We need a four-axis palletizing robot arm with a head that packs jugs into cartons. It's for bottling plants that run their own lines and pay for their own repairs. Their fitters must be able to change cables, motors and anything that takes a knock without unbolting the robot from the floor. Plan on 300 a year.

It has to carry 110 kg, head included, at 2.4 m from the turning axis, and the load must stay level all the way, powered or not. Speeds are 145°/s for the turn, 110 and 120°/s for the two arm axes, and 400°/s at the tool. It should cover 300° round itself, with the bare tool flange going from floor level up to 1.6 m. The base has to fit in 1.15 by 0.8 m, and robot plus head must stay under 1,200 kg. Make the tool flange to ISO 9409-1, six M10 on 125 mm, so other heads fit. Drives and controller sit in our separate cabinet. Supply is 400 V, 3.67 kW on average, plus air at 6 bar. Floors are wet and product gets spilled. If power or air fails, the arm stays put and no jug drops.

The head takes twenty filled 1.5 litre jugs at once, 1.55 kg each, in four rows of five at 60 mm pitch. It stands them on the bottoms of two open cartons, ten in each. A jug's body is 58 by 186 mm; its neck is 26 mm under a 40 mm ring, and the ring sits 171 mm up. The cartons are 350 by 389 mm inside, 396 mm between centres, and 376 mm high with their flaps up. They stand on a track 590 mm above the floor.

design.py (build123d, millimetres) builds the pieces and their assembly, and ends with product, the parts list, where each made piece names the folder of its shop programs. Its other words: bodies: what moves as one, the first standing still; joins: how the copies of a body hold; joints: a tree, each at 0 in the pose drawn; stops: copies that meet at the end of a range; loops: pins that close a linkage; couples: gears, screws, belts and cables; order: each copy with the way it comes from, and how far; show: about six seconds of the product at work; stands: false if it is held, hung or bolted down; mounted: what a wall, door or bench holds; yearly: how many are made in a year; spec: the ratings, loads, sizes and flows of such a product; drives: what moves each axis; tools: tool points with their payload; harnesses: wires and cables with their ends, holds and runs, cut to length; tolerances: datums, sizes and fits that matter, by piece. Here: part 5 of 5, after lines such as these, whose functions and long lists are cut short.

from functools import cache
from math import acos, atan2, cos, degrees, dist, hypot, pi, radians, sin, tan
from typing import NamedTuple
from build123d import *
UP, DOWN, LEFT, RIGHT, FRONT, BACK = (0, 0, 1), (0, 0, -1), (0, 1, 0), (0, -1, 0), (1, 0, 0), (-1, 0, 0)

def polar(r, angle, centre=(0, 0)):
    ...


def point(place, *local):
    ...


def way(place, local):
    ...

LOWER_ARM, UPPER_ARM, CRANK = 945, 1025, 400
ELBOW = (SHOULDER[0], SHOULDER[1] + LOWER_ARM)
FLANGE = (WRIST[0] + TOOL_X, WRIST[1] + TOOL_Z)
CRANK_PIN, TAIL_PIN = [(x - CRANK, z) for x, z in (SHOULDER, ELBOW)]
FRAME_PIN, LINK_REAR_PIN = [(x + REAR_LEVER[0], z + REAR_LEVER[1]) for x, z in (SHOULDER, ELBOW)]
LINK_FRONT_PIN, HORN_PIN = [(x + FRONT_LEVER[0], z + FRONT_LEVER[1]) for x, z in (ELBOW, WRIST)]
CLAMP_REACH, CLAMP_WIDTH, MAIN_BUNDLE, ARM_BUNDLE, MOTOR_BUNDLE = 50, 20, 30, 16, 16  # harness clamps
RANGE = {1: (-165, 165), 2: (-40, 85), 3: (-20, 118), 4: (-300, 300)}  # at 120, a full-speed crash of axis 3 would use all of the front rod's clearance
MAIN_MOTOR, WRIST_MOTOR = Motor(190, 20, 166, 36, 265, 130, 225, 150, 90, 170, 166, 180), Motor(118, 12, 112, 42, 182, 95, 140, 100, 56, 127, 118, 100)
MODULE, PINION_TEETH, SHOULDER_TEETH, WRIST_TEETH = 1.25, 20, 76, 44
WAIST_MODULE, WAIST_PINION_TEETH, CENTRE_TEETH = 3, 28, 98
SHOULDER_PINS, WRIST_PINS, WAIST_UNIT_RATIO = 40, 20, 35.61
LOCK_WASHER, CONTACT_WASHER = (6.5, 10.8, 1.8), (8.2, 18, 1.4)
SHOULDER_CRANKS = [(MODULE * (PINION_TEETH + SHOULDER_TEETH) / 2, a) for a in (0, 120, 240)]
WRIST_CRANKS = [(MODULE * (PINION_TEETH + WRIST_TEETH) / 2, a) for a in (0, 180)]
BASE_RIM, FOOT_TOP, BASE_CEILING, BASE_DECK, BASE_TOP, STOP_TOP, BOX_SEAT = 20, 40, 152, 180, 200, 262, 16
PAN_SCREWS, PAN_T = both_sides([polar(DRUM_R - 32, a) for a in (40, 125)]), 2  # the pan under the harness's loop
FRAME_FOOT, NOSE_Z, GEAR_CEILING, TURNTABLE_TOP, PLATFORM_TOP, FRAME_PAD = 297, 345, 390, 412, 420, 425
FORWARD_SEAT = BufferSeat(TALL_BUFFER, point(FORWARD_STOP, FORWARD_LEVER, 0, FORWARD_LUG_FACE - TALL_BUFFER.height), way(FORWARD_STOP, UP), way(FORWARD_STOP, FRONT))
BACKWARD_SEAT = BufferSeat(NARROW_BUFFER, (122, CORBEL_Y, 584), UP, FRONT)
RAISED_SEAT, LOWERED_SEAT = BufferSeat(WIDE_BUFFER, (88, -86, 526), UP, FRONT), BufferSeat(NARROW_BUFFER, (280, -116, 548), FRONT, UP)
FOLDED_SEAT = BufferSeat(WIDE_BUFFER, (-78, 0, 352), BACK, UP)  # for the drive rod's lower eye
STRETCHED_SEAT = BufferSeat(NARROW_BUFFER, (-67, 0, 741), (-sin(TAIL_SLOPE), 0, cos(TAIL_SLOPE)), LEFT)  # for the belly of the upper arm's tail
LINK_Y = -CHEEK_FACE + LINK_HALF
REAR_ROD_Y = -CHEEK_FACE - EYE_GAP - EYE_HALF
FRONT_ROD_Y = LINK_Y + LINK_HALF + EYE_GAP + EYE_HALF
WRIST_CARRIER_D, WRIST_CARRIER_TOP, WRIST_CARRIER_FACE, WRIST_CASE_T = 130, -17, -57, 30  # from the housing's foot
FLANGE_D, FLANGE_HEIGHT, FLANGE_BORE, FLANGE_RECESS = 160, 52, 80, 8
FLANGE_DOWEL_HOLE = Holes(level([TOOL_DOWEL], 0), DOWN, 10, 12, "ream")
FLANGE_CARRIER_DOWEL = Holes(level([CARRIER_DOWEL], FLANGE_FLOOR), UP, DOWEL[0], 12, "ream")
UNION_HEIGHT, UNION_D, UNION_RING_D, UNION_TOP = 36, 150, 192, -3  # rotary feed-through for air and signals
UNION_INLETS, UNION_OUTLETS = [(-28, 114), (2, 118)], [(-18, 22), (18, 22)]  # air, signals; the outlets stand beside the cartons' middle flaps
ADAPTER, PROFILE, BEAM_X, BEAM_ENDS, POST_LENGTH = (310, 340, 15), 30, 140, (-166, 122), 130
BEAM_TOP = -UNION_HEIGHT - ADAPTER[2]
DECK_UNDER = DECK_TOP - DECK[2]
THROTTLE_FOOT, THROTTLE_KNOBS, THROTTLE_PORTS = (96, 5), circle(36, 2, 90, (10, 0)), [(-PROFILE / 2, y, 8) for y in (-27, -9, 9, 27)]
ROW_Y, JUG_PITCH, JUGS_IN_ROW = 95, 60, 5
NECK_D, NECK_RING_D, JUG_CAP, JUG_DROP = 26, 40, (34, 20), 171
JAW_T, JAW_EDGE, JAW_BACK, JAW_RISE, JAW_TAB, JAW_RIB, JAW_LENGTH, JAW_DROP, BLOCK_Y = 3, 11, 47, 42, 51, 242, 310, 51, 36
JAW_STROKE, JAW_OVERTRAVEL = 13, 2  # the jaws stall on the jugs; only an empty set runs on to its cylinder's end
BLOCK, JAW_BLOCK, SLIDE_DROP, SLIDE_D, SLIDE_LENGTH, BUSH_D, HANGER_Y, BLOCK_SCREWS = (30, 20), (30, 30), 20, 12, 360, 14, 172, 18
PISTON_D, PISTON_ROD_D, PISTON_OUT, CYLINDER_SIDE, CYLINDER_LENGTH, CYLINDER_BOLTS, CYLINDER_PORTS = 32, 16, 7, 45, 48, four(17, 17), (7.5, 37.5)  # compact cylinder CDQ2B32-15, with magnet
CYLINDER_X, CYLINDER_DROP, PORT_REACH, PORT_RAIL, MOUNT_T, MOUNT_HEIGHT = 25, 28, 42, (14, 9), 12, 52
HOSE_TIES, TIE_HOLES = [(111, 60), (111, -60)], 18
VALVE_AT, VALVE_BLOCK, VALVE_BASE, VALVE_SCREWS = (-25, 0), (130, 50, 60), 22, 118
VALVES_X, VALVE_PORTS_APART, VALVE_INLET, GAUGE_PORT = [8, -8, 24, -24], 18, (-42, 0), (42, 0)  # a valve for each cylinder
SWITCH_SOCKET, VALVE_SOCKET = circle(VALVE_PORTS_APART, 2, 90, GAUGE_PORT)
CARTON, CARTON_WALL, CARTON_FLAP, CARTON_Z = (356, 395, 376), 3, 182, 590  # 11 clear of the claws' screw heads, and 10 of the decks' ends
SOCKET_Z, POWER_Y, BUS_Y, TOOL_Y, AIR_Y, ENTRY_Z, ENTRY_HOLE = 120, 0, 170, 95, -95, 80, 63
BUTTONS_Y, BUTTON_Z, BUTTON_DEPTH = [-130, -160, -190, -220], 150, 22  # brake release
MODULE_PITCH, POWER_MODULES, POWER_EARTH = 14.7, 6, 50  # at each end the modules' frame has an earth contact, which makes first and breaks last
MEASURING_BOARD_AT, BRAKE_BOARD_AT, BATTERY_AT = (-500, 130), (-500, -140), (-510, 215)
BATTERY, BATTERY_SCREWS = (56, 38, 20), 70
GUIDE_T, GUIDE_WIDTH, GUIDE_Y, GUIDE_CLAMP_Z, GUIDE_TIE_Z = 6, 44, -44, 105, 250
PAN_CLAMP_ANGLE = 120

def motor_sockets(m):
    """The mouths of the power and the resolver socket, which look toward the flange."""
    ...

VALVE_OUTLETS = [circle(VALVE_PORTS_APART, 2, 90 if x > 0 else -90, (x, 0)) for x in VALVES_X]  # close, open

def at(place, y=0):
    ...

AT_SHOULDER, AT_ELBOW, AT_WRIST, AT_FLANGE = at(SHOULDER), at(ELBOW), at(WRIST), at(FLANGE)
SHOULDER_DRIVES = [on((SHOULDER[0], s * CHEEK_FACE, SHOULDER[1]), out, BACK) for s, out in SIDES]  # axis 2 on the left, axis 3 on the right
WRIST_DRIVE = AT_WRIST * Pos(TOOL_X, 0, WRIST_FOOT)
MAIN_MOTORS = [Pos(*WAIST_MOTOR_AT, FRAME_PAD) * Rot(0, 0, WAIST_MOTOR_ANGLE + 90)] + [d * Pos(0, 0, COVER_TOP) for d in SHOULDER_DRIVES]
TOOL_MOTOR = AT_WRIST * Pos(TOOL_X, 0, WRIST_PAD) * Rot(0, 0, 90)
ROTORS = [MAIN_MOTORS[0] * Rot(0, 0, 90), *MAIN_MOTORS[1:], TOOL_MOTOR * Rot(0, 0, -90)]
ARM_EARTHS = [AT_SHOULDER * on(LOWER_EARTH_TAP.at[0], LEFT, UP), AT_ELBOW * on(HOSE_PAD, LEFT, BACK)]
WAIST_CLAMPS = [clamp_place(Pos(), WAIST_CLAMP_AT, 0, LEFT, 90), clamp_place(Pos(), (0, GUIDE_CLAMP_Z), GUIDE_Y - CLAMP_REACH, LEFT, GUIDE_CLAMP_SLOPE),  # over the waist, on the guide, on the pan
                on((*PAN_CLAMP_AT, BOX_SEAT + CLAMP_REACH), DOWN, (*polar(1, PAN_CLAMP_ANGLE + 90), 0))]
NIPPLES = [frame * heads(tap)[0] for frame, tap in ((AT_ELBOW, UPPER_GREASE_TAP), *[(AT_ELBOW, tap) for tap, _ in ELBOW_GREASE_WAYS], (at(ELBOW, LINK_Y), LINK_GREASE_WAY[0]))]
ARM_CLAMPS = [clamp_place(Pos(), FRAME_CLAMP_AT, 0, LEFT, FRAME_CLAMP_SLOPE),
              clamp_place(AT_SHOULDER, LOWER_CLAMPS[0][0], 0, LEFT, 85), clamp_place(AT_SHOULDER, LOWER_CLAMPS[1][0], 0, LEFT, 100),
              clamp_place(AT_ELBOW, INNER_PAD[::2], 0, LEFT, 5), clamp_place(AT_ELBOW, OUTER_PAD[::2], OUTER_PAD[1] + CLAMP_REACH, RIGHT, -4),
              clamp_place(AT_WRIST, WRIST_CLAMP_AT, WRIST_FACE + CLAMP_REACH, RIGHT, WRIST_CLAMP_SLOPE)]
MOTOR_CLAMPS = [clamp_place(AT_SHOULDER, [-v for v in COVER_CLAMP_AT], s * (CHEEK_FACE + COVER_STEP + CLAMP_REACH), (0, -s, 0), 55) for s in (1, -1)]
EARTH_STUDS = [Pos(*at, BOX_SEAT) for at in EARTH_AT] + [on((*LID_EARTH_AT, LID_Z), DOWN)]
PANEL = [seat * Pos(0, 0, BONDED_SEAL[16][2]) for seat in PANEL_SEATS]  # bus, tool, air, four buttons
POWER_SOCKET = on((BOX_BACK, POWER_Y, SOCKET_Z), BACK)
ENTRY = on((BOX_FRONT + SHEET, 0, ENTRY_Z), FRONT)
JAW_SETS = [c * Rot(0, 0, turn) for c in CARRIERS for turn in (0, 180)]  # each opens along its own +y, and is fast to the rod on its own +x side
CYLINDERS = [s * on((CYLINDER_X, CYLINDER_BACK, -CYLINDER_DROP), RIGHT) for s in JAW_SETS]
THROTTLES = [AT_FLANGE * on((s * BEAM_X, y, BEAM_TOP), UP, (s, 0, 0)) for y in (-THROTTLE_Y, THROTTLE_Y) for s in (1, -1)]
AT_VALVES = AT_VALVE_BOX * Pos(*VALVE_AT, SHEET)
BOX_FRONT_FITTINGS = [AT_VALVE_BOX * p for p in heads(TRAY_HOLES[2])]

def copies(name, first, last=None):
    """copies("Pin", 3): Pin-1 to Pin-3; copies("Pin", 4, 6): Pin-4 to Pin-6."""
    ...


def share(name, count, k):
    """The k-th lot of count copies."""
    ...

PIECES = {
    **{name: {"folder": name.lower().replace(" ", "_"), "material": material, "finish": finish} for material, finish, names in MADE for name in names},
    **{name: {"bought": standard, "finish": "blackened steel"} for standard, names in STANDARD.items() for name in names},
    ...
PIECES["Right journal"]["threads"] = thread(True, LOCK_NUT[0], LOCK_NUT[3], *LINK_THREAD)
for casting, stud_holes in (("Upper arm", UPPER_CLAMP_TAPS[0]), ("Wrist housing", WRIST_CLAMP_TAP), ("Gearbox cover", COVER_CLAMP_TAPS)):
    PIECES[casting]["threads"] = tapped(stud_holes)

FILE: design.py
# ---- Bodies. Motors 1 to 3 are the main motors; drive 1 of the shoulder is axis 2, drive 2 is axis 3.
def motor_copy(axis, part):
    return f"Main motor {part}-{axis}" if axis < 4 else f"Wrist motor {part}-1"


def motor_fixed(axis):
    return [motor_copy(axis, part) for part in ("housing", "stator", "brake", "resolver")]


def pinion_copy(axis):
    return f"Input pinion-{axis - 1}" if axis > 1 else "Waist pinion-1"


def pivot_pin(k):
    return [f"Rod pin-{k}", f"Rod pin screw-{k}", f"Rod spacer-{k}", f"Rod bearing inner ring-{k}"]


def pivot_eye(k):
    return [f"Rod bearing outer ring-{k}", f"Rod cap-{k}", f"Grease plug-{k}"]


def fork_pin(k):
    return [f"Fork pin-{k}", f"Fork sleeve-{k}", f"Fork shim-{k}", f"Sleeve screw-{k}", f"Drive bearing inner ring-{k}"]


def carrier(k):
    return [f"Shoulder reducer carrier-{k}", *share("Shoulder carrier screw", 9, k), *share("Carrier washer", 9, k), f"Spigot O-ring-{k}", f"Hub O-ring-{k}"]


def many(counts):
    return [copy for name, count in counts.items() for copy in copies(name, count)]


JAW_SET = {"Jaw": 2, "Jaw clamp": 2, "Jaw guide": 2, "Jaw screw": 8, "Jaw set screw": 2, "Slide rod": 1, "Cylinder piston": 1, "Piston screw": 1,
           "Pad bar": 2, "Jaw pad": 2, "Pad screw": 4, "Jaw tie": 1, "Jaw tie screw": 2, "Claw": 2, "Claw screw": 4, "Comb": 1, "Comb screw": 2}
AT_GUIDES = {"Slide bush": 2, "Claw": 2, "Claw screw": 4}  # and what it has of each piece's second half
CRANKSHAFTS = [(f"crankshaft {axis}{'abc'[k]}", axis, copy, carrier_copy, body, place * Pos(*polar(*cranks[k])))
               for axis, names, carrier_copy, body, place, cranks in (
                   (2, share("Shoulder reducer crankshaft", 3, 1), "Shoulder reducer carrier-1", "lower arm", SHOULDER_DRIVES[0], SHOULDER_CRANKS),
                   (3, share("Shoulder reducer crankshaft", 3, 2), "Shoulder reducer carrier-2", "crank", SHOULDER_DRIVES[1], SHOULDER_CRANKS),
                   (4, copies("Wrist reducer crankshaft", 2), "Wrist reducer carrier-1", "tool", WRIST_DRIVE * Pos(0, 0, WRIST_CARRIER_TOP), WRIST_CRANKS))
               for k, copy in enumerate(names)]
BODIES = {
    "base": ["Base-1"],
    "frame": ["Frame-1", "Waist reducer case-1", "Waist O-ring-1", "Waist seal-1", "Gear bearing outer ring-2", "Stop pin-1", "Stop pin screw-1", "Harness bracket-1", "Harness guide-1",
              "Arm clamp-1", "Wave washer-1", "Tall buffer-1", "Narrow buffer-1", "Narrow buffer-3", *copies("Motor clamp", 2), *copies("Clamp stud", 3, 4), *motor_fixed(1), *motor_fixed(2), *motor_fixed(3), *pivot_pin(1),
              *many({"Waist case screw": 16, "Main motor O-ring": 3, "Main motor screw": 12, "Shoulder reducer case": 2, "Shoulder O-ring": 2, "Gearbox cover": 2,
                     "Shoulder case screw": 32, "Oil plug": 8, "Buffer": 1, "Buffer screw": 10, "Bracket screw": 4, "Waist clamp": 2, "Guide screw": 3})],
    "lower arm": ["Lower arm-1", *carrier(1), "Buffer-2", "Narrow buffer-2", *copies("Buffer screw", 11, 16), "Left journal-1", "Right journal-1", "Tie bolt-1", "Lock nut-1", *copies("Arm clamp", 2, 3),
                  "Hub bearing outer ring-1", "Earth washer-1", "Earth screw-1", "Clamp screw-1", "Long clamp screw-1", *many({"Journal screw": 12, "Elbow bearing inner ring": 4, "Elbow shim": 2})],
    "crank": ["Crank-1", "Hub bearing inner ring-1", *carrier(2), *fork_pin(1), "Gauge cover-1", *copies("Gauge cover screw", 2)],
    "drive rod": ["Drive rod-1", *many({"Drive bearing outer ring": 2, "Retaining ring": 2, "Thrust ring": 4})],
    "upper arm": ["Upper arm-1", *fork_pin(2), *copies("Arm clamp", 4, 5), "Short clamp screw-1", "Clamp stud-1", *copies("Grease nipple", 3), "Earth washer-2", "Earth screw-2",
                  *many({"Elbow bearing outer ring": 2, "Elbow seal": 2, "Slot seal": 2, "Wrist bearing outer ring": 2, "Wrist seal": 2})],
    "rear rod": ["Rear rod-1", *pivot_eye(1), *pivot_eye(2)],
    "elbow link": ["Elbow link-1", "Link cap-1", "Link cap plug-1", "Grease nipple-4", "Elbow seal-3", *copies("Elbow bearing outer ring", 3, 4), *pivot_pin(2), *pivot_pin(3)],
    "front rod": ["Front rod-1", *pivot_eye(3), *pivot_eye(4)],
    "wrist": ["Wrist housing-1", "Wrist shaft-1", "Wrist sleeve-1", "Wrist shim-1", "Sleeve screw-3", *pivot_pin(4), *motor_fixed(4), "Wrist motor O-ring-1", "Wrist reducer case-1", "Wrist O-ring-1",
              *copies("Oil plug", 9, 10), "Arm clamp-6", "Clamp stud-2", "Feed-through ring-1", "Torque post-1", "Torque post screw-1",
              *many({"Wrist bearing inner ring": 2, "Wrist motor screw": 4, "Wrist case screw": 12})],
    "tool": ["Tool flange-1", "Wrist reducer carrier-1", "Feed-through rotor-1", "Adapter plate-1", "Top plate-1", "Valve tray-1", "Valve hood-1", "Valve block-1", "Pressure gauge-1",
             "Drain O-ring-2", "Drain plug-2", "Diamond pin-1", *copies("Tool dowel", 3), *copies("Panel nut", 8, 12),
             *many({"Flange screw": 6, "Tool screw": 6, "End bar": 2, "Beam": 4, "Beam bracket": 8, "Adapter screw": 8, "Beam screw": 8,
                    "Post": 8, "Post screw": 4, "Inner post screw": 4, "Post strap": 8, "Strap screw": 16, "Slot nut": 24, "Deck": 2, "Deck screw": 8, "Top plate screw": 8,
                    "Cross rail": 4, "Rail screw": 8, "Post foot": 8, "Foot screw": 16, "Deck rib": 4, "Rib screw": 8, "Throttle block": 4, "Throttle screw": 8,
                    "Hanger": 8, "Hanger screw": 16, "Slide bush": 8, "Cylinder mount": 4, "Mount screw": 8, "Cylinder body": 4, "Cylinder screw": 16,
                    "Tray screw": 4, "Hood nut": 4, "Hood screw": 4, "Valve screw": 2, "Blanking plug": 4, "Jug": 4 * JUGS_IN_ROW})],
    **{f"jaws {k}": [copy for name, count in JAW_SET.items() for copy in share(name, count, k)] + [copy for name, count in AT_GUIDES.items() for copy in share(name, count, k + 4)]
       for k in (1, 2, 3, 4)},
    **{f"rotor {axis}": [motor_copy(axis, "rotor"), pinion_copy(axis), f"Pinion key-{axis}", f"Pinion washer-{axis}", f"Pinion screw-{axis}"] for axis in (1, 2, 3, 4)},
    "centre gear": ["Waist reducer centre gear-1", *copies("Gear bearing inner ring", 2)],
    **{name: [copy] for name, _, copy, *_ in CRANKSHAFTS},
}
ROD_OF = ["Rear rod-1", "Rear rod-1", "Front rod-1", "Front rod-1", "Drive rod-1", "Drive rod-1"]
PRESSED = [
    *zip(many({"Rod bearing outer ring": 4, "Drive bearing outer ring": 2}), ROD_OF), *zip(copies("Rod cap", 4) + copies("Retaining ring", 2), ROD_OF),
    *zip(many({"Rod bearing inner ring": 4, "Drive bearing inner ring": 2}), copies("Rod pin", 4) + copies("Fork pin", 2)),
    *zip(copies("Thrust ring", 4), ["Drive rod-1"] * 2 + copies("Retaining ring", 2)), ("Hub bearing inner ring-1", "Crank-1"),
    *zip(copies("Fork pin", 2) + copies("Fork sleeve", 2), ["Crank-1", "Upper arm-1"] * 2), ("Wrist shaft-1", "Wrist housing-1"), ("Wrist sleeve-1", "Wrist housing-1"),
    *[(ring, "Right journal-1") for ring in copies("Elbow bearing inner ring", 3, 4)],
    *[(copy, "Upper arm-1") for copy in many({"Elbow bearing outer ring": 2, "Elbow seal": 2, "Slot seal": 2, "Wrist bearing outer ring": 2, "Wrist seal": 2})],
    *[(copy, "Elbow link-1") for copy in [*copies("Elbow bearing outer ring", 3, 4), "Elbow seal-3", "Link cap-1"]],
    *[(copy, "Wrist shaft-1") for copy in copies("Wrist bearing inner ring", 2)],
    *[(copy, "Waist reducer centre gear-1") for copy in copies("Gear bearing inner ring", 2)],
    ("Waist seal-1", "Frame-1"), ("Cable tube-1", "Waist reducer carrier-1"),
    *zip(["Diamond pin-1", *copies("Tool dowel", 3)], ["Tool flange-1"] * 2 + ["Adapter plate-1"] * 2),
    *[(copy, "Valve tray-1") for copy in copies("Hood nut", 4)],  # the nuts are clinched into the sheet
    *zip(copies("Slide bush", 16), copies("Hanger", 8) + copies("Jaw guide", 8)),
]
WELDED = [(wall, flat) for wall in ("Box wall-1", "Box bulkhead-1") for flat in ("Box floor-1", "Box rim-1")]  # TIG, sealing seams outside
WELDED += [("Box wall-1", "Box bulkhead-1"), *zip(copies("Earth stud", 9), ["Box floor-1"] * 8 + ["Box lid-1"])]
GLUED = [("Tie bolt-1", "Right journal-1"), *zip(copies("Jaw pad", 8), copies("Pad bar", 8))]  # the tie bolt goes in with thread locker; the pads are bonded to their bars


# ---- Joints. The controller keeps axes 2 and 3 within 65 degrees of each other, short of the parallelogram's dead centres.
# Within that, weight and payload ask 2950 N m of axis 2 and 1990 N m of axis 3 at most. Each range is given alone, without that limit
def hinge(name, on_body, moves, place, axis=LEFT, **more):
    return {"name": name, "type": "hinge", "on": on_body, "moves": moves, "at": list(place.position), "axis": list(axis), **more}


AXIS_WAY = {1: UP, 2: LEFT, 3: LEFT, 4: UP}
JOINTS = [
    hinge("axis 1", "base", "frame", Pos(0, 0, FRAME_FOOT), UP, range=RANGE[1]),
    hinge("axis 2", "frame", "lower arm", SHOULDER_DRIVES[0], range=RANGE[2], after={"axis 3": 22}),
    hinge("axis 3", "frame", "crank", SHOULDER_DRIVES[1], range=RANGE[3], after={"axis 2": 50}),
    hinge("elbow", "lower arm", "upper arm", AT_ELBOW),
    hinge("wrist pivot", "upper arm", "wrist", AT_WRIST),
    hinge("axis 4", "wrist", "tool", WRIST_DRIVE, UP, range=RANGE[4]),
    hinge("crank pin", "crank", "drive rod", at(CRANK_PIN)),
    hinge("frame pin", "frame", "rear rod", at(FRAME_PIN, REAR_ROD_Y)),
    hinge("link pivot", "lower arm", "elbow link", at(ELBOW, LINK_Y)),
    hinge("link pin", "elbow link", "front rod", at(LINK_FRONT_PIN, FRONT_ROD_Y)),
    *[hinge(f"rotor {k}", "frame" if k < 4 else "wrist", f"rotor {k}", place, AXIS_WAY[k]) for k, place in enumerate(ROTORS, 1)],
    hinge("centre gear", "frame", "centre gear", Pos(0, 0, GEAR_CEILING), UP),
    *[hinge(name, body, name, place, AXIS_WAY[axis]) for name, axis, _, _, body, place in CRANKSHAFTS],
    *[{"name": f"jaws {k}", "type": "slide", "on": "tool", "moves": f"jaws {k}", "at": point(place, BEAM_X, 0, -SLIDE_DROP), "axis": way(place, LEFT), "range": [0, JAW_STROKE]}
      for k, place in enumerate(JAW_SETS, 1)],
]
LOOPS = [{"between": pair, "at": list(at(place, y).position), "axis": list(LEFT)}
         for pair, place, y in ((["drive rod", "upper arm"], TAIL_PIN, 0), (["rear rod", "elbow link"], LINK_REAR_PIN, REAR_ROD_Y), (["front rod", "wrist"], HORN_PIN, FRONT_ROD_Y))]
PINS = {2: SHOULDER_PINS, 3: SHOULDER_PINS, 4: WRIST_PINS}
RATIO = {1: WAIST_UNIT_RATIO * CENTRE_TEETH / WAIST_PINION_TEETH, **{k: 1 + PINS[k] * teeth / PINION_TEETH for k, teeth in ((2, SHOULDER_TEETH), (3, SHOULDER_TEETH), (4, WRIST_TEETH))}}
COUPLES = [
    {"follows": "centre gear", "drive": "axis 1", "ratio": -WAIST_UNIT_RATIO, "between": ["Waist reducer centre gear-1", "Waist reducer carrier-1"], "unit": True},
    {"follows": "rotor 1", "drive": "centre gear", "ratio": -CENTRE_TEETH / WAIST_PINION_TEETH, "between": ["Waist pinion-1", "Waist reducer centre gear-1"]},
    *[{"follows": name, "drive": f"axis {axis}", "ratio": -PINS[axis], "between": [copy, carrier_copy], "unit": True} for name, axis, copy, carrier_copy, *_ in CRANKSHAFTS],
    *[{"follows": f"rotor {axis}", "drive": name, "ratio": -RATIO[axis] / PINS[axis], "between": [pinion_copy(axis), copy], "planet": True} for name, axis, copy, *_ in CRANKSHAFTS if name.endswith("a")],
]
EFFICIENCY = {1: 0.75, 2: 0.85, 3: 0.85, 4: 0.8}
MOTOR_TORQUE = {1: (24, 55), 2: (24, 55), 3: (24, 55), 4: (4.5, 11)}  # rated and peak, N m
SPEED = {1: 145, 2: 110, 3: 120, 4: 400}
DRIVES = [
    *[{"joint": f"axis {k}", "by": [motor_copy(k, "stator"), motor_copy(k, "rotor")], "rated": round(rated * RATIO[k] * EFFICIENCY[k]), "peak": round(peak * RATIO[k] * EFFICIENCY[k]),
       "speed": SPEED[k], "brake": True} for k, (rated, peak) in MOTOR_TORQUE.items()],
    *[{"joint": f"jaws {k}", "by": [f"Cylinder body-{k}", f"Cylinder piston-{k}"], "rated": 360, "peak": 480, "speed": 100} for k in (1, 2, 3, 4)],  # opening and closing at 6 bar
]


# ---- Order of assembly
def put(names, source=None, travel=80, **more):
    step = {"put": [names] if isinstance(names, str) else names, **more}
    return {**step, "from": list(source), "travel": travel} if source else step


def group(name, steps, source=None, travel=80, **more):
    return [{"group": name, "steps": steps}, put("@" + name, source, travel, **more)]


def against(direction):
    return [-v for v in direction]


def bearing(place, k):
    return [f"{place} bearing inner ring-{k}", f"{place} bearing outer ring-{k}"]


def motor_steps(axis, screws):
    out = way(ROTORS[axis - 1], UP)
    bench = [put(motor_fixed(axis) + [motor_copy(axis, "rotor")]), put(motor_copy(axis, "O-ring"), against(out)),
             *group(f"pinion {axis}", [put(pinion_copy(axis)), put(f"Pinion key-{axis}", way(ROTORS[axis - 1], FRONT))], against(out)),
             put(f"Pinion washer-{axis}", against(out)), put(f"Pinion screw-{axis}", against(out))]
    return [*group(f"motor {axis}", bench, out, 600 if axis in (1, 4) else 150), put(screws, out, 300)]


def shoulder_steps(k, out):
    unit = [f"Shoulder reducer case-{k}", f"Shoulder reducer carrier-{k}", *share("Shoulder reducer crankshaft", 3, k)]
    return [*group(f"shoulder reducer {k}", [put(unit), put(f"Spigot O-ring-{k}", against(out))], out, 200),
            put(share("Carrier washer", 9, k), out), put(share("Shoulder carrier screw", 9, k), out, 200), put(f"Shoulder O-ring-{k}", out),
            put(f"Gearbox cover-{k}", out, 150), put(share("Shoulder case screw", 16, k), out, 150), put(copies("Oil plug", 3 * k, 3 * k + 2), out), put(f"Clamp stud-{k + 2}", out), put(f"Motor clamp-{k}", out),
            *motor_steps(k + 1, share("Main motor screw", 4, k + 1))]


def eye_steps(k, out):
    """On the bench the pin is pressed through its bearing, and the spacer goes on the pin."""
    return [put(bearing("Rod", k), out), put(f"Rod pin-{k}", out), put(f"Rod spacer-{k}", against(out))]


def pivot_steps(k, out):
    return [put(f"{name}-{k}", out) for name in ("Rod pin screw", "Rod cap", "Grease plug")]


def buffer_steps(copy, seat, first, travel=60):
    return [put(copy, seat.out, travel), put(copies("Buffer screw", first, first + len(seat.buffer.screws) - 1), seat.out, travel)]


def jaw_steps(k):
    return [put(f"Jaw-{k}"), *group(f"guide {k}", [put(f"Jaw guide-{k}"), put(f"Slide bush-{k + 8}", LEFT)], UP), put(f"Jaw clamp-{k}", UP), put(share("Jaw screw", 4, k), DOWN)]


def pad_steps(k, out):
    """Bar and pad come up through the row's gap and are pushed on to their jaw."""
    return [*group(f"pad {k}", [put(f"Pad bar-{k}"), put(f"Jaw pad-{k}", out)], path=[[40 * v for v in out], [0, 0, -80]]), put(share("Pad screw", 2, k), DOWN)]


def carrier_steps(c):
    a, b = 2 * c - 1, 2 * c
    steps = [put(f"Deck-{c}")]
    for k in range(4 * c - 3, 4 * c + 1):
        steps += group(f"hanger {k}", [put(f"Hanger-{k}"), put(f"Slide bush-{k}", LEFT)], DOWN)
    for k, out in ((a, RIGHT), (b, LEFT)):
        steps += group(f"cylinder {k}", [put(f"Cylinder mount-{k}"), put([f"Cylinder body-{k}", f"Cylinder piston-{k}"], out), put(share("Cylinder screw", 4, k), out)], DOWN)
    steps += [put(share("Hanger screw", 8, c) + share("Mount screw", 4, c), UP), put([f"Post-{k}" for k in (a, b, a + 4, b + 4)], UP), put(share("Deck screw", 4, c), DOWN),
              put(share("Post foot", 4, c), UP), put(share("Foot screw", 4, c), UP), put(share("Foot screw", 2, a + 4), RIGHT, 60), put(share("Foot screw", 2, b + 4), LEFT, 60),
              put(share("Deck rib", 2, c) + share("Cross rail", 2, c), UP, 100), put(share("Rib screw", 4, c), UP), put(share("Rail screw", 2, c), FRONT), put(share("Rail screw", 2, c + 2), BACK)]
    for k, out in ((a, RIGHT), (b, LEFT)):
        steps += [*group(f"jaw {2 * k - 1}", jaw_steps(2 * k - 1), DOWN), put(f"Piston screw-{k}", out, 200), *pad_steps(2 * k - 1, out)]
    for k, out in ((a, RIGHT), (b, LEFT)):
        steps += [put(f"Jaw tie-{k}", against(out), 250), put(f"Jaw tie screw-{2 * k - 1}", out, 200)]
    for k, out in ((a, RIGHT), (b, LEFT)):
        steps += [*group(f"jaw {2 * k}", [*jaw_steps(2 * k), put(f"Comb-{k}", against(out)), put(share("Comb screw", 2, k), out), *pad_steps(2 * k, out)], DOWN),
                  put(f"Jaw tie screw-{2 * k}", against(out))]
    steps += [put(share("Slide rod", 2, c), LEFT, 400), put(share("Jaw set screw", 2, a), FRONT), put(share("Jaw set screw", 2, b), BACK)]
    for clamps, guides, out in ((a, b + 4, FRONT), (b, a + 4, BACK)):
        steps += [put(share(name, count, clamps) + share(name, count, guides), out) for name, count in (("Claw", 2), ("Claw screw", 4))]
    return steps


def head_steps(c):
    """One half of the head: two beams and an end bar, with a carrier strapped under them."""
    ks = [(2 * c - 1, 2 * c), (2 * c + 3, 2 * c + 4)]  # its posts in front and behind
    steps = [put(share("Beam", 2, c)), put(f"End bar-{c}", UP), put([f"Slot nut-{k + more}" for k in ks[0] + ks[1] for more in (0, 8)] + share("Slot nut", 4, c + 4), LEFT, 350),
             put(share("Throttle block", 2, c), UP), put(share("Throttle screw", 4, c), UP),
             *group(f"carrier {c}", carrier_steps(c), DOWN), put(OUTER_POST_SCREWS[c - 1::2], UP)]
    for pair, out in zip(ks, (FRONT, BACK)):
        steps += [put([f"Post strap-{k}" for k in pair], out), put([copy for k in pair for copy in share("Strap screw", 2, k)], out)]
    return steps


WAIST_STEPS = [
    put("Frame-1"), put("Waist seal-1", DOWN, 200), put("Wave washer-1", DOWN, 200),
    *group("centre gear", [put("Waist reducer centre gear-1"), put(bearing("Gear", 2), UP), put(bearing("Gear", 1), DOWN)], DOWN, 200),
    *group("waist reducer", [put(["Waist reducer carrier-1", "Waist reducer case-1"]), put("Waist O-ring-1", UP)], DOWN, 200),
    put(copies("Waist case screw", 16), DOWN, 150), *group("tube", [put("Cable tube-1"), put("Tube O-ring-1", UP, 200)], DOWN, 300),
    put("Stop pin-1", DOWN, 200), put("Stop pin screw-1", UP, 600),
    *group("base", [put("Base-1"), put("Drain O-ring-1", UP), put("Drain plug-1", FRONT, 200), put("Sync plate-1", UP), put(copies("Sync screw", 2), UP)], DOWN, 200),
    put(copies("Waist carrier screw", 12), DOWN, 250),
    *group("pan", [put("Base pan-1"), put("Pan liner-1", UP), put(copies("Liner screw", 2), UP), put(copies("Liner nut", 2), DOWN), put("Waist clamp-3", UP), put("Pan clamp screw-1", DOWN)], DOWN, 120),
    put(copies("Pan screw", len(PAN_SCREWS)), DOWN),
]
BOX_STEPS = [
    put("Box floor-1"), put(copies("Earth stud", 8), UP), put("Box wall-1", UP), put("Box bulkhead-1", UP, 200), put("Box rim-1", UP),
    put("Power socket-1", BACK), put(copies("Socket seal", 4), BACK), put(copies("Socket screw", 4), BACK), put(copies("Socket nut", 4), path=[[60, 0, 0], [0, 0, 150]]),
    put(copies("Panel seal", 7), BACK), put([*copies("Signal socket", 2), "Air inlet-1", *copies("Brake button", 4)], BACK),
    put(copies("Panel nut", 7), path=[[60, 0, 0], [0, 20, 0], [0, 0, 150]]),
    put("Cable gland-1", FRONT), put("Gland nut-1", path=[[-60, 0, 0], [0, 0, 200]]),
    put(copies("Standoff", 8) + copies("Earth nut", 8), UP, 200), put(["Measuring board-1", "Brake release board-1"], UP, 200), put(copies("Board screw", 8), UP, 200),
    put("Battery-1", path=[[0, 0, 60], [0, -30, 0], [0, 0, 150]]), put(copies("Battery screw", 2), UP, 200),
]
UPPER_ARM_STEPS = [
    put("Upper arm-1"),
    *[put(names, out) for k, out in ((1, LEFT), (2, RIGHT)) for names in (f"Slot seal-{k}", bearing("Elbow", k), f"Elbow seal-{k}", bearing("Wrist", k), f"Wrist seal-{k}")],
    *[put(f"Grease nipple-{k}", way(NIPPLES[k - 1], UP)) for k in (1, 2, 3)], put("Earth washer-2", LEFT), put("Earth screw-2", LEFT),
    put("Arm clamp-4", path=[[-110, 0, 23], [0, 150, 0]]), put("Short clamp screw-1", LEFT), put("Clamp stud-1", LEFT), put("Arm clamp-5", LEFT),
]
LOWER_ARM_STEPS = [
    put("Lower arm-1"), put("Arm clamp-2", path=[[-8, 0, 220], [0, 200, 0]]), put("Clamp screw-1", LEFT), put("Arm clamp-3", path=[[8, 0, -120], [0, 200, 0]]),
    put("Long clamp screw-1", LEFT, 120), put("Earth washer-1", LEFT), put("Earth screw-1", LEFT),
    *buffer_steps("Buffer-2", FOLDED_SEAT, 11), *buffer_steps("Narrow buffer-2", STRETCHED_SEAT, 15),
    *group("crank", [put("Crank-1"), put(bearing("Hub", 1), LEFT), put("Hub O-ring-2", RIGHT), put("Gauge cover-1", RIGHT), put(copies("Gauge cover screw", 2), RIGHT)], RIGHT, 200),
    put("Hub O-ring-1", LEFT),
]
WRIST_STEPS = [
    put("Wrist housing-1"), put(copies("Oil plug", 9, 10), UP, 400),
    *group("wrist reducer", [put(["Wrist reducer case-1", "Wrist reducer carrier-1", *copies("Wrist reducer crankshaft", 2)]), put("Wrist O-ring-1", UP)], DOWN),
    put(copies("Wrist case screw", 12), DOWN), *group("flange", [put("Tool flange-1"), put(["Diamond pin-1", "Drain O-ring-2"], UP), put("Drain plug-2", RIGHT)], DOWN),
    put(copies("Flange screw", 6), DOWN), *motor_steps(4, copies("Wrist motor screw", 4)),
    put("Clamp stud-2", LEFT), put("Arm clamp-6", LEFT),
]
LINK_STEPS = [
    put("Elbow link-1"), put(bearing("Elbow", 3), LEFT), put("Elbow seal-3", LEFT), put("Grease nipple-4", way(NIPPLES[3], UP)),
    *group("front rod", [put("Front rod-1"), *eye_steps(3, LEFT), *eye_steps(4, RIGHT)], LEFT), *pivot_steps(3, LEFT),
]
VALVE_BOX_STEPS = [
    put("Valve tray-1"), put(copies("Hood nut", 4), path=[[0, 0, -15], [0, 200, 0]]),
    put(["Pressure gauge-1", *copies("Blanking plug", 4)], FRONT), put(copies("Panel nut", 8, 12), path=[[-40, 0, 0], [0, 0, 150]]),
    put("Valve block-1", path=[[0, 0, 30], [20, 0, 0], [0, 0, 150]]), put(copies("Valve screw", 2), DOWN),
]
# The adapter plate goes on the flange with top plate and brackets, while its screws can be reached from below. Each half of the head then hangs on it by its inner post screws and four brackets.
OUTER_POST_SCREWS, INNER_POST_SCREWS = copies("Post screw", 4), copies("Inner post screw", 4)
JAWS_OPEN = {copy: way(place, (0, JAW_STROKE, 0)) for k, place in enumerate(JAW_SETS, 1) for copy in BODIES[f"jaws {k}"]}
ORDER = [
    *WAIST_STEPS,
    *group("rear box", BOX_STEPS, BACK, 150), put(copies("Box screw", 2), DOWN),
    put(copies("Oil plug", 2), UP, 600), *buffer_steps("Tall buffer-1", FORWARD_SEAT, 1, 450), *buffer_steps("Narrow buffer-3", BACKWARD_SEAT, 3, 450),
    *buffer_steps("Buffer-1", RAISED_SEAT, 5, 450), *buffer_steps("Narrow buffer-1", LOWERED_SEAT, 9, 250),
    put("Harness guide-1", UP, 900), put(copies("Guide screw", 2), UP, 600),
    put("Waist clamp-2", path=[[50, 0, 0], [0, 450, 0]]), put("Guide screw-3", LEFT, 400),  # both through the hatch
    *group("bracket", [put("Harness bracket-1"), put(["Waist clamp-1", "Arm clamp-1"], RIGHT), put(copies("Bracket screw", 3, 4), LEFT)], UP, 600),
    put(copies("Bracket screw", 2), UP, 600), *motor_steps(1, copies("Main motor screw", 4)),
    *group("lower arm", LOWER_ARM_STEPS, UP, 500), *shoulder_steps(1, LEFT), *shoulder_steps(2, RIGHT),
    *group("upper arm", UPPER_ARM_STEPS, UP, 200), put("Right journal-1", RIGHT, 120), put(copies("Journal screw", 7, 12), RIGHT, 150),
    put("Left journal-1", LEFT, 120), put("Tie bolt-1", LEFT, 220), put("Elbow shim-1", FRONT), put("Elbow shim-2", BACK), put(copies("Journal screw", 6), LEFT),
    *group("drive rod", [put("Drive rod-1"), put(bearing("Drive", 1), RIGHT), put(bearing("Drive", 2), RIGHT), put(copies("Retaining ring", 2), RIGHT),
                         put(copies("Thrust ring", 2), LEFT), put(copies("Thrust ring", 3, 4), RIGHT)], BACK, 200),
    put(copies("Fork pin", 2), LEFT, 120), put(copies("Fork shim", 2), RIGHT), put(copies("Fork sleeve", 2), RIGHT), put(copies("Sleeve screw", 2), RIGHT),
    *group("wrist", WRIST_STEPS, FRONT, 200), put("Wrist shaft-1", RIGHT, 200),
    *group("wrist sleeve", [put("Wrist sleeve-1"), put("Wrist shim-1", RIGHT)], LEFT), put("Sleeve screw-3", LEFT),
    *group("elbow link", LINK_STEPS, RIGHT, 150), put(bearing("Elbow", 4), RIGHT), put("Lock nut-1", RIGHT), put("Link cap-1", RIGHT), put("Link cap plug-1", RIGHT), *pivot_steps(4, RIGHT),
    *group("rear rod", [put("Rear rod-1"), *eye_steps(1, RIGHT), *eye_steps(2, RIGHT)], RIGHT),
    *pivot_steps(1, RIGHT), *pivot_steps(2, RIGHT),
    put("Tool dowel-1", DOWN), put("Torque post-1", DOWN, 120), put(["Feed-through rotor-1", "Feed-through ring-1"], DOWN), put("Torque post screw-1", DOWN, 150),
    *group("adapter", [put("Adapter plate-1"), put(copies("Tool dowel", 2, 3), UP), put("Top plate-1", UP),
                       *[put(share(name, 4, k), out) for k, out in ((1, FRONT), (2, BACK)) for name in ("Beam bracket", "Adapter screw")], put(copies("Top plate screw", 8), UP)], DOWN), put(copies("Tool screw", 6), DOWN),
    *[step for c in (1, 2) for step in (*group(f"head {c}", head_steps(c), DOWN), put(INNER_POST_SCREWS[c - 1::2], UP))],
    put(share("Beam screw", 4, 1), FRONT), put(share("Beam screw", 4, 2), BACK),
    *group("valve box", VALVE_BOX_STEPS, UP), put(copies("Tray screw", 4), UP, 150), put("Valve hood-1", UP, 150), put(copies("Hood screw", 4), UP),
    put("Hatch cover-1", LEFT), put(copies("Hatch screw", 4), LEFT),
    put("Box gasket-1", UP), put(copies("Lid spacer", 8), UP), *group("lid", [put("Box lid-1"), put("Earth stud-9", DOWN), put("Earth nut-9", DOWN)], UP),
    put(copies("Lid seal", 8), UP), put(copies("Lid screw", 8), UP),
    put(copies("Jug", 4 * JUGS_IN_ROW), DOWN, aside=JAWS_OPEN), put("Roller track-1", FRONT, 400), put(copies("Carton", 2), FRONT, 400),
]


# ---- Wiring. The controller's cabinet holds the four servo drives, the safety relay and its contactors, which cut the drives and both brake lines.
# Motor power   400 V, 12 A (28 A peak) for axes 1 to 3 and 3 A (8 A) for axis 4: drive, a 40 A module in the power socket, a jacketed and screened servo cable, M23 plug
# Brakes        24 V, 2.8 A: the controller's RELEASE line, or its SERVICE line through a button on the box's back; each is fused at 4 A on the brake release board,
#               and a 600 V pair in each servo cable leads to the coil. SERVICE is live only while the cabinet's key switch is turned to it, and the safety relay cuts both.
#               SENSE tells the controller that a coil has current; it checks that SENSE falls before it lets the drives go
# Resolvers     24 V, 0.3 A and RS-485 by the bus socket to the measuring board (7.2 V battery), three twisted pairs under a screen to each M12 plug
# Head          24 V, 0.3 A and IO-Link for four valves, and air at 6 bar: tool socket and air inlet, main harness, feed-through, valve block.
#               The block reports its pressure switch and each cylinder's HOLDS and OPEN switch singly; an empty jaw set runs past HOLDS, and a stuck one never reaches OPEN
# Earth         the leading contact of the power socket's frame, which bonds its housing, and 4 mm2 from there to the box's floor, whose bare tabs are screwed to the base.
#               From a stud each: a core to each motor, and so to frame and wrist; a wire to each arm; a lead to the lid
# Screens       all round in the EMC gland and in the metal plugs at the motors; the resolvers' also by a drain wire to the board's ground
BUS_NETS, BRAKE_SUPPLY_NETS, TOOL_NETS = ["+24V", "BUS_A", "GND", "BUS_B"], ["SERVICE", "RELEASE", "GND", "SENSE"], ["TOOL_24V", "VALVE_24V", "TOOL_0V", "IO_LINK"]
MOTOR_AMPS, BRAKE_AMPS = {1: 12, 2: 12, 3: 12, 4: 3}, {1: 0.8, 2: 0.8, 3: 0.8, 4: 0.4}
MOTOR_MM2, BRAKE_MM2 = {1: 2.5, 2: 2.5, 3: 2.5, 4: 0.75}, 0.5
M12_COLOURS = ["brown", "white", "blue", "black"]
HOSE, THIN_HOSE = {"kind": "PU hose 6x4", "d": 6}, {"kind": "PU hose 4 mm", "d": 4}
SCREEN_PIN, STRIP_X, STRIP_PITCH = 4, -492, 11
# The sleeved harness lies in a coil round the waist's axis, between the clamp on the pan and the one on the guide. It winds up and unwinds like a clock spring,
# so the waist's turn bends the cables and doesn't twist them. From the guide's clamp upward it turns with the frame.
LOOP_R, LOOP_Z = [180, 152, 130, 116, 108, 106, 106, 106, 105, 103, 100, 96], (BOX_SEAT + CLAMP_REACH, GUIDE_CLAMP_Z)  # a coil of a turn and a half, which settles on the liner
WAIST_LOOP = [[*polar(r, PAN_CLAMP_ANGLE - 45 * k), LOOP_Z[0] + (LOOP_Z[1] - LOOP_Z[0]) * (k / len(LOOP_R)) ** 2] for k, r in enumerate(LOOP_R, 1)]
WAIST_RISER = [[-70, -70, 105], [-90, -5, 108], [-50, 42, 118], [-8, 15, 170]]


def axis_plug(axis):
    return f"J{10 + axis}"


def resolver_nets(axis):
    """Pins and nets on the measuring board's plug; the two pins of a pair face each other."""
    return [(k + 4 * row, f"{pair}_{pole}") for k, pair in enumerate(("EXC", f"SIN{axis}", f"COS{axis}"), 1) for row, pole in enumerate("PN")]


def end(copy, by, place, local, out, **more):
    return {"on": copy, "by": by, "at": point(place, *local), "out": way(place, out), "row": way(place, FRONT), **more}


def clamp(copy, place, along=FRONT):
    return {"by": copy, "at": point(place, 0, 0, 0), "along": way(place, along)}


def module_y(k):
    return (k - (POWER_MODULES - 1) / 2) * MODULE_PITCH


def power_module(k):
    """Its contacts are crimped on; the module then clips into the power socket. Module 0 is the brakes' supply, 1 to 4 are the motors'."""
    pins = {str(pin): point(POWER_SOCKET, module_y(k), 7 * pin - 17.5, -10) for pin in (1, 2, 3, 4)}
    return end("Power socket-1", "ferrule", POWER_SOCKET, (module_y(k), 0, -10), DOWN, pins=pins, amps=40)


def tool_cable(start, finish):
    return {"kind": "4x0.25 screened robot cable", "d": 5.3, "from": start, "to": finish, "cores": [[net, str(k), str(k), colour, 0.2] for k, (net, colour) in enumerate(zip(TOOL_NETS, M12_COLOURS), 1)]}


def servo_cores(axis):
    """Net, its end in the box, pin of the M23 plug (5 + PE, with earth in place 3), size and colour, amps."""
    power = [(f"U{axis}", 1, "brown"), (f"V{axis}", 2, "black"), (f"W{axis}", 6, "grey")]
    brake = [(f"BRAKE{axis}", 4, "red"), ("GND", 5, "blue")]
    return [*[(net, f"power{axis}.{k}", pin, f"{MOTOR_MM2[axis]} mm2 {colour}", MOTOR_AMPS[axis]) for k, (net, pin, colour) in enumerate(power, 1)],
            ("PE", f"earth{axis}.1", 3, f"{MOTOR_MM2[axis]} mm2 green-yellow", 0),
            *[(net, f"brake{axis}.{k}", pin, f"{BRAKE_MM2} mm2 {colour}", BRAKE_AMPS[axis]) for k, (net, pin, colour) in enumerate(brake, 1)]]


def servo_cable(axis):
    cores = [[net, str(pin), str(pin), size, amps] for net, _, pin, size, amps in servo_cores(axis)]
    return {"kind": f"4x{MOTOR_MM2[axis]}+2x{BRAKE_MM2} screened robot cable 600 V", "d": 10.1 if axis < 4 else 6.9, "from": f"strip{axis}", "to": f"motor{axis}", "cores": cores}

def resolver_cable(axis):
    cores = [[net, str(pin), str(k), colour, 0.05] for k, ((pin, net), colour) in enumerate(zip(resolver_nets(axis), ["white", "brown", "green", "yellow", "grey", "pink"]), 1)]
    return {"kind": "6x0.14 screened robot cable", "d": 5, "from": f"board{axis}", "to": f"resolver{axis}", "cores": cores + [["GND", str(SCREEN_PIN), "8", "screen", 0]]}


def box_ends(axis):
    plug = {"ref": axis_plug(axis), "keyed": "by the axis's number on its sleeve"}
    return {f"power{axis}": power_module(axis), f"earth{axis}": earth(axis + 4, BACK), f"strip{axis}": {"by": "strip", "at": [STRIP_X, (axis - 2.5) * STRIP_PITCH, ENTRY_Z], "along": list(FRONT)},
            f"brake{axis}": {"board": "Brake release board-1", **plug}, f"board{axis}": {"board": "Measuring board-1", **plug}}


def box_runs(axis, brake, core, servo, resolver):
    return [{"via": [f"power{axis}", 104, f"strip{axis}"], "cover": "twisted"}, {"via": [f"brake{axis}", brake, f"strip{axis}"], "cover": "twisted"},
            [f"earth{axis}", core, f"strip{axis}"], [f"strip{axis}", servo, "gland"], [f"board{axis}", resolver, "gland"]]


def braided(*via):
    return {"via": list(via), "cover": "braid"}


def valve_port(at, by="fitting"):
    return end("Valve block-1", by, AT_VALVES, (*at, -10), DOWN)


def earth(k, out):
    return {**end(f"Earth stud-{k}", "ring M5", EARTH_STUDS[k - 1], (0, 0, 1), out), "row": way(EARTH_STUDS[k - 1], UP)}


def arm_earth(k, copy):
    return {**end(copy, "ring M8", ARM_EARTHS[k - 1], (0, 0, CONTACT_WASHER[2]), FRONT), "row": list(LEFT)}


def switch_plug(k):
    return end(f"Cylinder body-{k}", "M5 4", CYLINDERS[k - 1], (0, (CYLINDER_SIDE + PORT_RAIL[1]) / 2, sum(CYLINDER_PORTS) / 2), LEFT, keyed="by the cylinder's number on its sleeve")


def switch_lead(k):
    cores = [[f"COMMON{k}", "1", str(3 * k - 2), "brown", 0.02], [f"OPEN{k}", "2", str(3 * k - 1), "white", 0.01], [f"HOLDS{k}", "4", str(3 * k), "black", 0.01]]
    return {"kind": "3x0.14 cable", "d": 3.5, "from": f"switch {k}", "to": "switches", "cores": cores}


def hose(name, after, start, length, finish, kind=HOSE):
    return {"name": name, "after": after, "ends": {"in": start, "out": finish}, "runs": [["in", length, "out"]], "cables": [{**kind, "from": "in", "to": "out"}]}


MOTOR_ENDS = {f"{name}{axis}": end(motor_copy(axis, "housing"), plug, place, mouth, DOWN)
              for axis, place in enumerate([*MAIN_MOTORS, TOOL_MOTOR], 1)
              for name, plug, mouth in zip(("motor", "resolver"), ("M23 6", "M12 8"), motor_sockets(MAIN_MOTOR if axis < 4 else WRIST_MOTOR))}
# Each air line: its valve's outlet, the way in and out of its flow control, and its cylinder's port. Without power the jaws stay closed
AIR_LINES = {f"{does} {k}": (valve_port(outlet), *[end(f"Throttle block-{k}", "fitting", THROTTLES[k - 1], at, BACK, row=list(LEFT)) for at in pair],
                             end(f"Cylinder body-{k}", "fitting", CYLINDERS[k - 1], (0, PORT_REACH, port), LEFT))
             for k in (1, 2, 3, 4) for does, outlet, pair, port in zip(("close", "open"), VALVE_OUTLETS[k - 1], (THROTTLE_PORTS[:1:-1], THROTTLE_PORTS[:2]), CYLINDER_PORTS)}
FAR_LINES, NEAR_LINES = list(AIR_LINES)[:4], list(AIR_LINES)[4:]
HARNESSES = [
    {"name": "Main harness", "after": "Hood screw-1",
     "ends": {**{name: place for axis in MOTOR_AMPS for name, place in box_ends(axis).items()}, **MOTOR_ENDS,
              "tool": end("Signal socket-2", "M12 4", PANEL[1], (0, 0, -14), DOWN), "air": end("Air inlet-1", "fitting", PANEL[2], (0, 0, -14), DOWN),
              **{f"stud{k}": earth(k + 2, FRONT) for k in (1, 2)}, **{f"arm{k}": arm_earth(k, f"Earth screw-{k}") for k in (1, 2)},
              **{name: end("Feed-through ring-1", by, AT_FLANGE, (*port, UNION_TOP), UP) for name, by, port in zip(("head air", "head signals"), ("fitting", "M8 4"), UNION_INLETS)}},
     "holds": {"gland": clamp("Cable gland-1", ENTRY, UP), **{name: clamp(f"Waist clamp-{k}", place) for k, (name, place) in enumerate(zip(("waist", "guide", "pan"), WAIST_CLAMPS), 1)},
               "strap": {"tie": "Harness guide-1", "at": [0, GUIDE_Y + GUIDE_T + MAIN_BUNDLE / 2, GUIDE_TIE_Z], "along": list(UP)},
               **{name: clamp(f"Arm clamp-{k}", place) for k, (name, place) in enumerate(zip(("frame", "low", "high", "inner", "outer", "wrist"), ARM_CLAMPS), 1)},
               "fork1": {"at": [-178, 5, 462], "along": [-0.3, 0.92, -0.2]}, **{f"fork{k + 1}": clamp(f"Motor clamp-{k}", place) for k, place in enumerate(MOTOR_CLAMPS, 1)}},
     "runs": [*box_runs(1, 140, 125, 108, 215), *box_runs(2, 155, 125, 106.5, 200), *box_runs(3, 175, 125, 106.5, 180), *box_runs(4, 190, 120, 108, 165),
              ["tool", 200, "gland"], ["air", 235, "gland"], ["stud1", 160, "gland"], ["stud2", 160, "gland"],
              {"via": ["gland", 355, "pan", 1160, *WAIST_LOOP, "guide", 390, *WAIST_RISER, "strap", 210, "waist"], "cover": "sleeve"},
              braided("waist", 335, [-35, -35, 540], [-115, -65, 510], "fork1"), ["fork1", 152, "motor1"], ["fork1", 150, "resolver1"],
              braided("waist", 460, [5, 70, 545], [18, 170, 560], [45, 260, 595], "fork2"), ["fork2", 142, "motor2"], ["fork2", 185, "resolver2"],
              braided("waist", 475, [0, -55, 508], [0, -160, 495], [35, -255, 565], "fork3"), ["fork3", 160, "motor3"], ["fork3", 170, "resolver3"],
              braided("waist", 270, [30, 0, 520], [125, 0, 500], "frame"), braided("frame", 535, point(AT_SHOULDER, 0, 0, 0), "low"), braided("low", 425, "high"),
              ["low", 295, point(AT_SHOULDER, 50, 60, 465), "arm1"],
              braided("high", 560, point(AT_ELBOW, 5, 0, -25), point(AT_ELBOW, 80, 0, 70), "inner"),
              braided("inner", 535, point(AT_ELBOW, 540, 5, 70), point(AT_ELBOW, 633, 60, 60), "outer"), ["outer", 110, "arm2"], braided("outer", 475, point(AT_WRIST, -85, 150, 32), "wrist"),
              ["wrist", 195, "motor4"], ["wrist", 150, "resolver4"], ["wrist", 240, "head air"], ["wrist", 225, "head signals"]],
     "wires": [*[[net, start, f"strip{axis}.{pin}", f"{size} flex 600 V", amps] for axis in MOTOR_AMPS for net, start, pin, size, amps in servo_cores(axis)],
               *[["PE", f"stud{k}.1", f"arm{k}.1", "2.5 mm2 flex green-yellow"] for k in (1, 2)]],
     "cables": [*[cable(axis) for cable in (servo_cable, resolver_cable) for axis in MOTOR_AMPS], tool_cable("tool", "head signals"), {**HOSE, "from": "air", "to": "head air"}]},
    {"name": "Brake supply", "after": "Battery screw-1",
     "ends": {"power": power_module(0), "board": {"board": "Brake release board-1", "ref": "J1"}}, "runs": [["power", 170, "board"]],
     "wires": [[net, f"power.{k}", f"board.{k}", f"0.75 mm2 {colour}", amps]
               for k, (net, colour, amps) in enumerate(zip(BRAKE_SUPPLY_NETS, ("red", "orange", "blue", "white"), (2.8, 2.8, 2.8, 0.01)), 1)]},
    {"name": "Supply earth", "after": "Battery screw-1",
     "ends": {"frame": end("Power socket-1", "ferrule", POWER_SOCKET, (-POWER_EARTH, 0, -10), DOWN), "floor": earth(1, FRONT)}, "runs": [["frame", 145, "floor"]],
     "wires": [["PE", "frame.1", "floor.1", "4 mm2 green-yellow"]]},
    {"name": "Lid earth", "after": "Box gasket-1", "ends": {"floor": earth(2, FRONT), "lid": earth(9, BACK)}, "runs": [["floor", 330, [-460, -215, 60], [-530, -190, 130], "lid"]],
     "wires": [["PE", "floor.1", "lid.1", "2.5 mm2 flex green-yellow"]]},
    {"name": "Brake buttons", "after": "Battery screw-1",
     "ends": {"board": {"board": "Brake release board-1", "ref": "J2"},
              **{f"button{axis}": end(f"Brake button-{axis}", "lead", PANEL[axis + 2], (0, 0, -BUTTON_DEPTH), DOWN, pitch=6) for axis in BRAKE_AMPS}},
     "runs": [{"via": ["board", 170, f"button{axis}"], "cover": "twisted"} for axis in BRAKE_AMPS],
     "wires": [[net, f"board.{pin}", f"button{axis}.{k}", f"{BRAKE_MM2} mm2 {colour}", amps]
               for axis, amps in BRAKE_AMPS.items() for k, pin, net, colour in ((1, axis, f"KEY{axis}", "white"), (2, axis + 4, "FUSED", "red"))]},
    {"name": "Bus", "after": "Battery screw-1",
     "ends": {"socket": end("Signal socket-1", "M12 4", PANEL[0], (0, 0, -14), DOWN, keyed="B-coded"), "board": {"board": "Measuring board-1", "ref": "J1"}},
     "runs": [{"via": ["socket", 105, "board"], "cover": "twisted"}],
     "wires": [[net, f"socket.{k}", f"board.{k}", f"AWG24 {colour}", 0.3] for k, (net, colour) in enumerate(zip(BUS_NETS, M12_COLOURS), 1)]},
    {"name": "Battery lead", "after": "Battery screw-1",
     "ends": {"cell": end("Battery-1", "lead", Pos(*BATTERY_AT, BOX_SEAT), (20, 0, BATTERY[2]), UP, pitch=2), "board": {"board": "Measuring board-1", "ref": "J3"}},
     "runs": [{"via": ["cell", 90, "board"], "cover": "twisted"}],
     "wires": [["VBAT", "cell.1", "board.1", "AWG26 red", 0.05], ["GND", "cell.2", "board.2", "AWG26 black", 0.05]]},
    {"name": "Head signals", "after": "Hood screw-1",
     "ends": {"rotor": end("Feed-through rotor-1", "M8 4", AT_FLANGE, (*UNION_OUTLETS[1], BEAM_TOP), DOWN), "valves": valve_port(VALVE_SOCKET, "M8 4")},
     "runs": [["rotor", 255, "valves"]], "cables": [tool_cable("rotor", "valves")]},
    hose("Head air", "Hood screw-1", end("Feed-through rotor-1", "fitting", AT_FLANGE, (*UNION_OUTLETS[0], BEAM_TOP), DOWN), 265, valve_port(VALVE_INLET)),
    {"name": "Far hoses and switch leads", "after": "Hood screw-1",
     "ends": {**{f"{unit} {line}": port for line in FAR_LINES for unit, port in zip(("valve", "throttle"), AIR_LINES[line])}, "switches": valve_port(SWITCH_SOCKET, "M12 12"),
              **{f"switch {k}": switch_plug(k) for k in (1, 2, 3, 4)}},
     "holds": {f"tie{k}": {"tie": "Adapter plate-1", "at": point(AT_FLANGE, *at, BEAM_TOP - 6), "along": list(RIGHT)} for k, at in enumerate(HOSE_TIES, 1)},
     "runs": [*[[f"valve {line}", length, "tie1"] for line, length in zip(FAR_LINES, (235, 220, 230, 245))], ["tie1", dist(*HOSE_TIES), "tie2"],
              *[["tie2", length, point(AT_FLANGE, x, -ADAPTER[1] / 2, BEAM_TOP - 20), f"throttle {line}"]  # led clear of the plate's edge
                for line, length, x in zip(FAR_LINES, (200, 250, 358, 330), (70, 66, 0, -20))],
              *[[start, length, f"switch {k}"] for k, start, length in ((1, "tie2", 255), (2, "tie2", 275), (3, "switches", 130), (4, "switches", 150))],
              ["switches", 230, "tie1"]],
     "cables": [{**THIN_HOSE, "from": f"valve {line}", "to": f"throttle {line}"} for line in FAR_LINES] + [switch_lead(k) for k in (1, 2, 3, 4)]},
    *[hose(f"Valve hose {line}", "Hood screw-1", AIR_LINES[line][0], length, AIR_LINES[line][1], THIN_HOSE) for line, length in zip(NEAR_LINES, (150, 150, 160, 160))],
    *[hose(f"Cylinder hose {line}", "Hood screw-1", outlet, 220, port, THIN_HOSE) for line, (_, _, outlet, port) in AIR_LINES.items()],
    hose("Gauge hose", "Valve screw-1", end("Valve block-1", "fitting", AT_VALVES, (*GAUGE_PORT, VALVE_BASE), UP), 100, end("Pressure gauge-1", "fitting", BOX_FRONT_FITTINGS[0], (0, 0, -14), DOWN)),
]


def move(seconds, *axes, jaws=0):
    return {"move": {**{f"axis {k}": angle for k, angle in enumerate(axes, 1)}, **{f"jaws {k}": jaws for k in (1, 2, 3, 4)}}, "seconds": seconds}


def lowered(drop):
    """Axes 1 to 4 with the flange straight under its place as drawn."""
    span, rise = hypot(UPPER_ARM, LOWER_ARM - drop), atan2(LOWER_ARM - drop, UPPER_ARM)
    shoulder, wrist = [acos((a * a + span * span - b * b) / (2 * a * span)) for a, b in ((LOWER_ARM, UPPER_ARM), (UPPER_ARM, LOWER_ARM))]
    return 0, round(90 - degrees(rise + shoulder), 2), round(degrees(wrist - rise), 2), 0


SET_DOWN = FLANGE[1] + DECK_UNDER - JAW_DROP - JUG_DROP - CARTON_Z - CARTON_WALL - 1  # to 1 mm over the cartons' bottoms

product = {
    "name": "Four-axis palletizing robot with case-packing head",
    "yearly": 300,
    "pieces": PIECES,
    "bodies": BODIES,
    "joins": [[a, b, "press"] for a, b in PRESSED] + [[a, b, "weld"] for a, b in WELDED] + [[a, b, "glue"] for a, b in GLUED]
             + [[carton, "Roller track-1", "rests"] for carton in copies("Carton", 2)],
    "joints": JOINTS,
    "loops": LOOPS,
    "couples": COUPLES,
    "stops": [{"joint": f"jaws {k}", "at": limit, "between": pair} for k in (1, 2, 3, 4)
              for limit, pair in ((0, [f"Jaw-{2 * k - 1}", f"Jug-{JUGS_IN_ROW * k}"]), (JAW_STROKE, [f"Cylinder piston-{k}", f"Cylinder body-{k}"]))],
    "drives": DRIVES,
    "tools": [{"on": "Tool flange-1", "at": list(AT_FLANGE.position), "payload_kg": 110}],
    "tolerances": {"Tool flange": {"general": "ISO 2768-mK", "datums": [[*polar(FLANGE_D / 2 - 6, 30), 0], [FLANGE_BORE / 2, 0, FLANGE_RECESS / 2]],  # face and register, as in ISO 9409-1
                                   "features": [{"at": [p - 5 * v for p, v in zip(h.at[0], h.out)], "size": "H7", "position": 0.04} for h in (FLANGE_DOWEL_HOLE, FLANGE_CARRIER_DOWEL)]}},
    "order": ORDER,
    "harnesses": HARNESSES,
    "show": [move(1.3, -85, 5, -10, 90), move(0.9, -85, 40, 45, 90), move(0.9, -85, 5, -10, 90), move(1.3, 0, 0, 0, 0),
             *[{**move(0.25, *lowered(SET_DOWN * k / 6)), "steady": True} for k in range(1, 7)], move(0.5, *lowered(SET_DOWN), jaws=JAW_STROKE)],
    "stands": False,
    "mounted": ["Base-1", "Roller track-1"],  # both are anchored to the floor
    "spec": {"grams": 960000, "volts": 400, "watts": 3670, "mates": [["Tool flange-1", "PCD 125"]]},
}
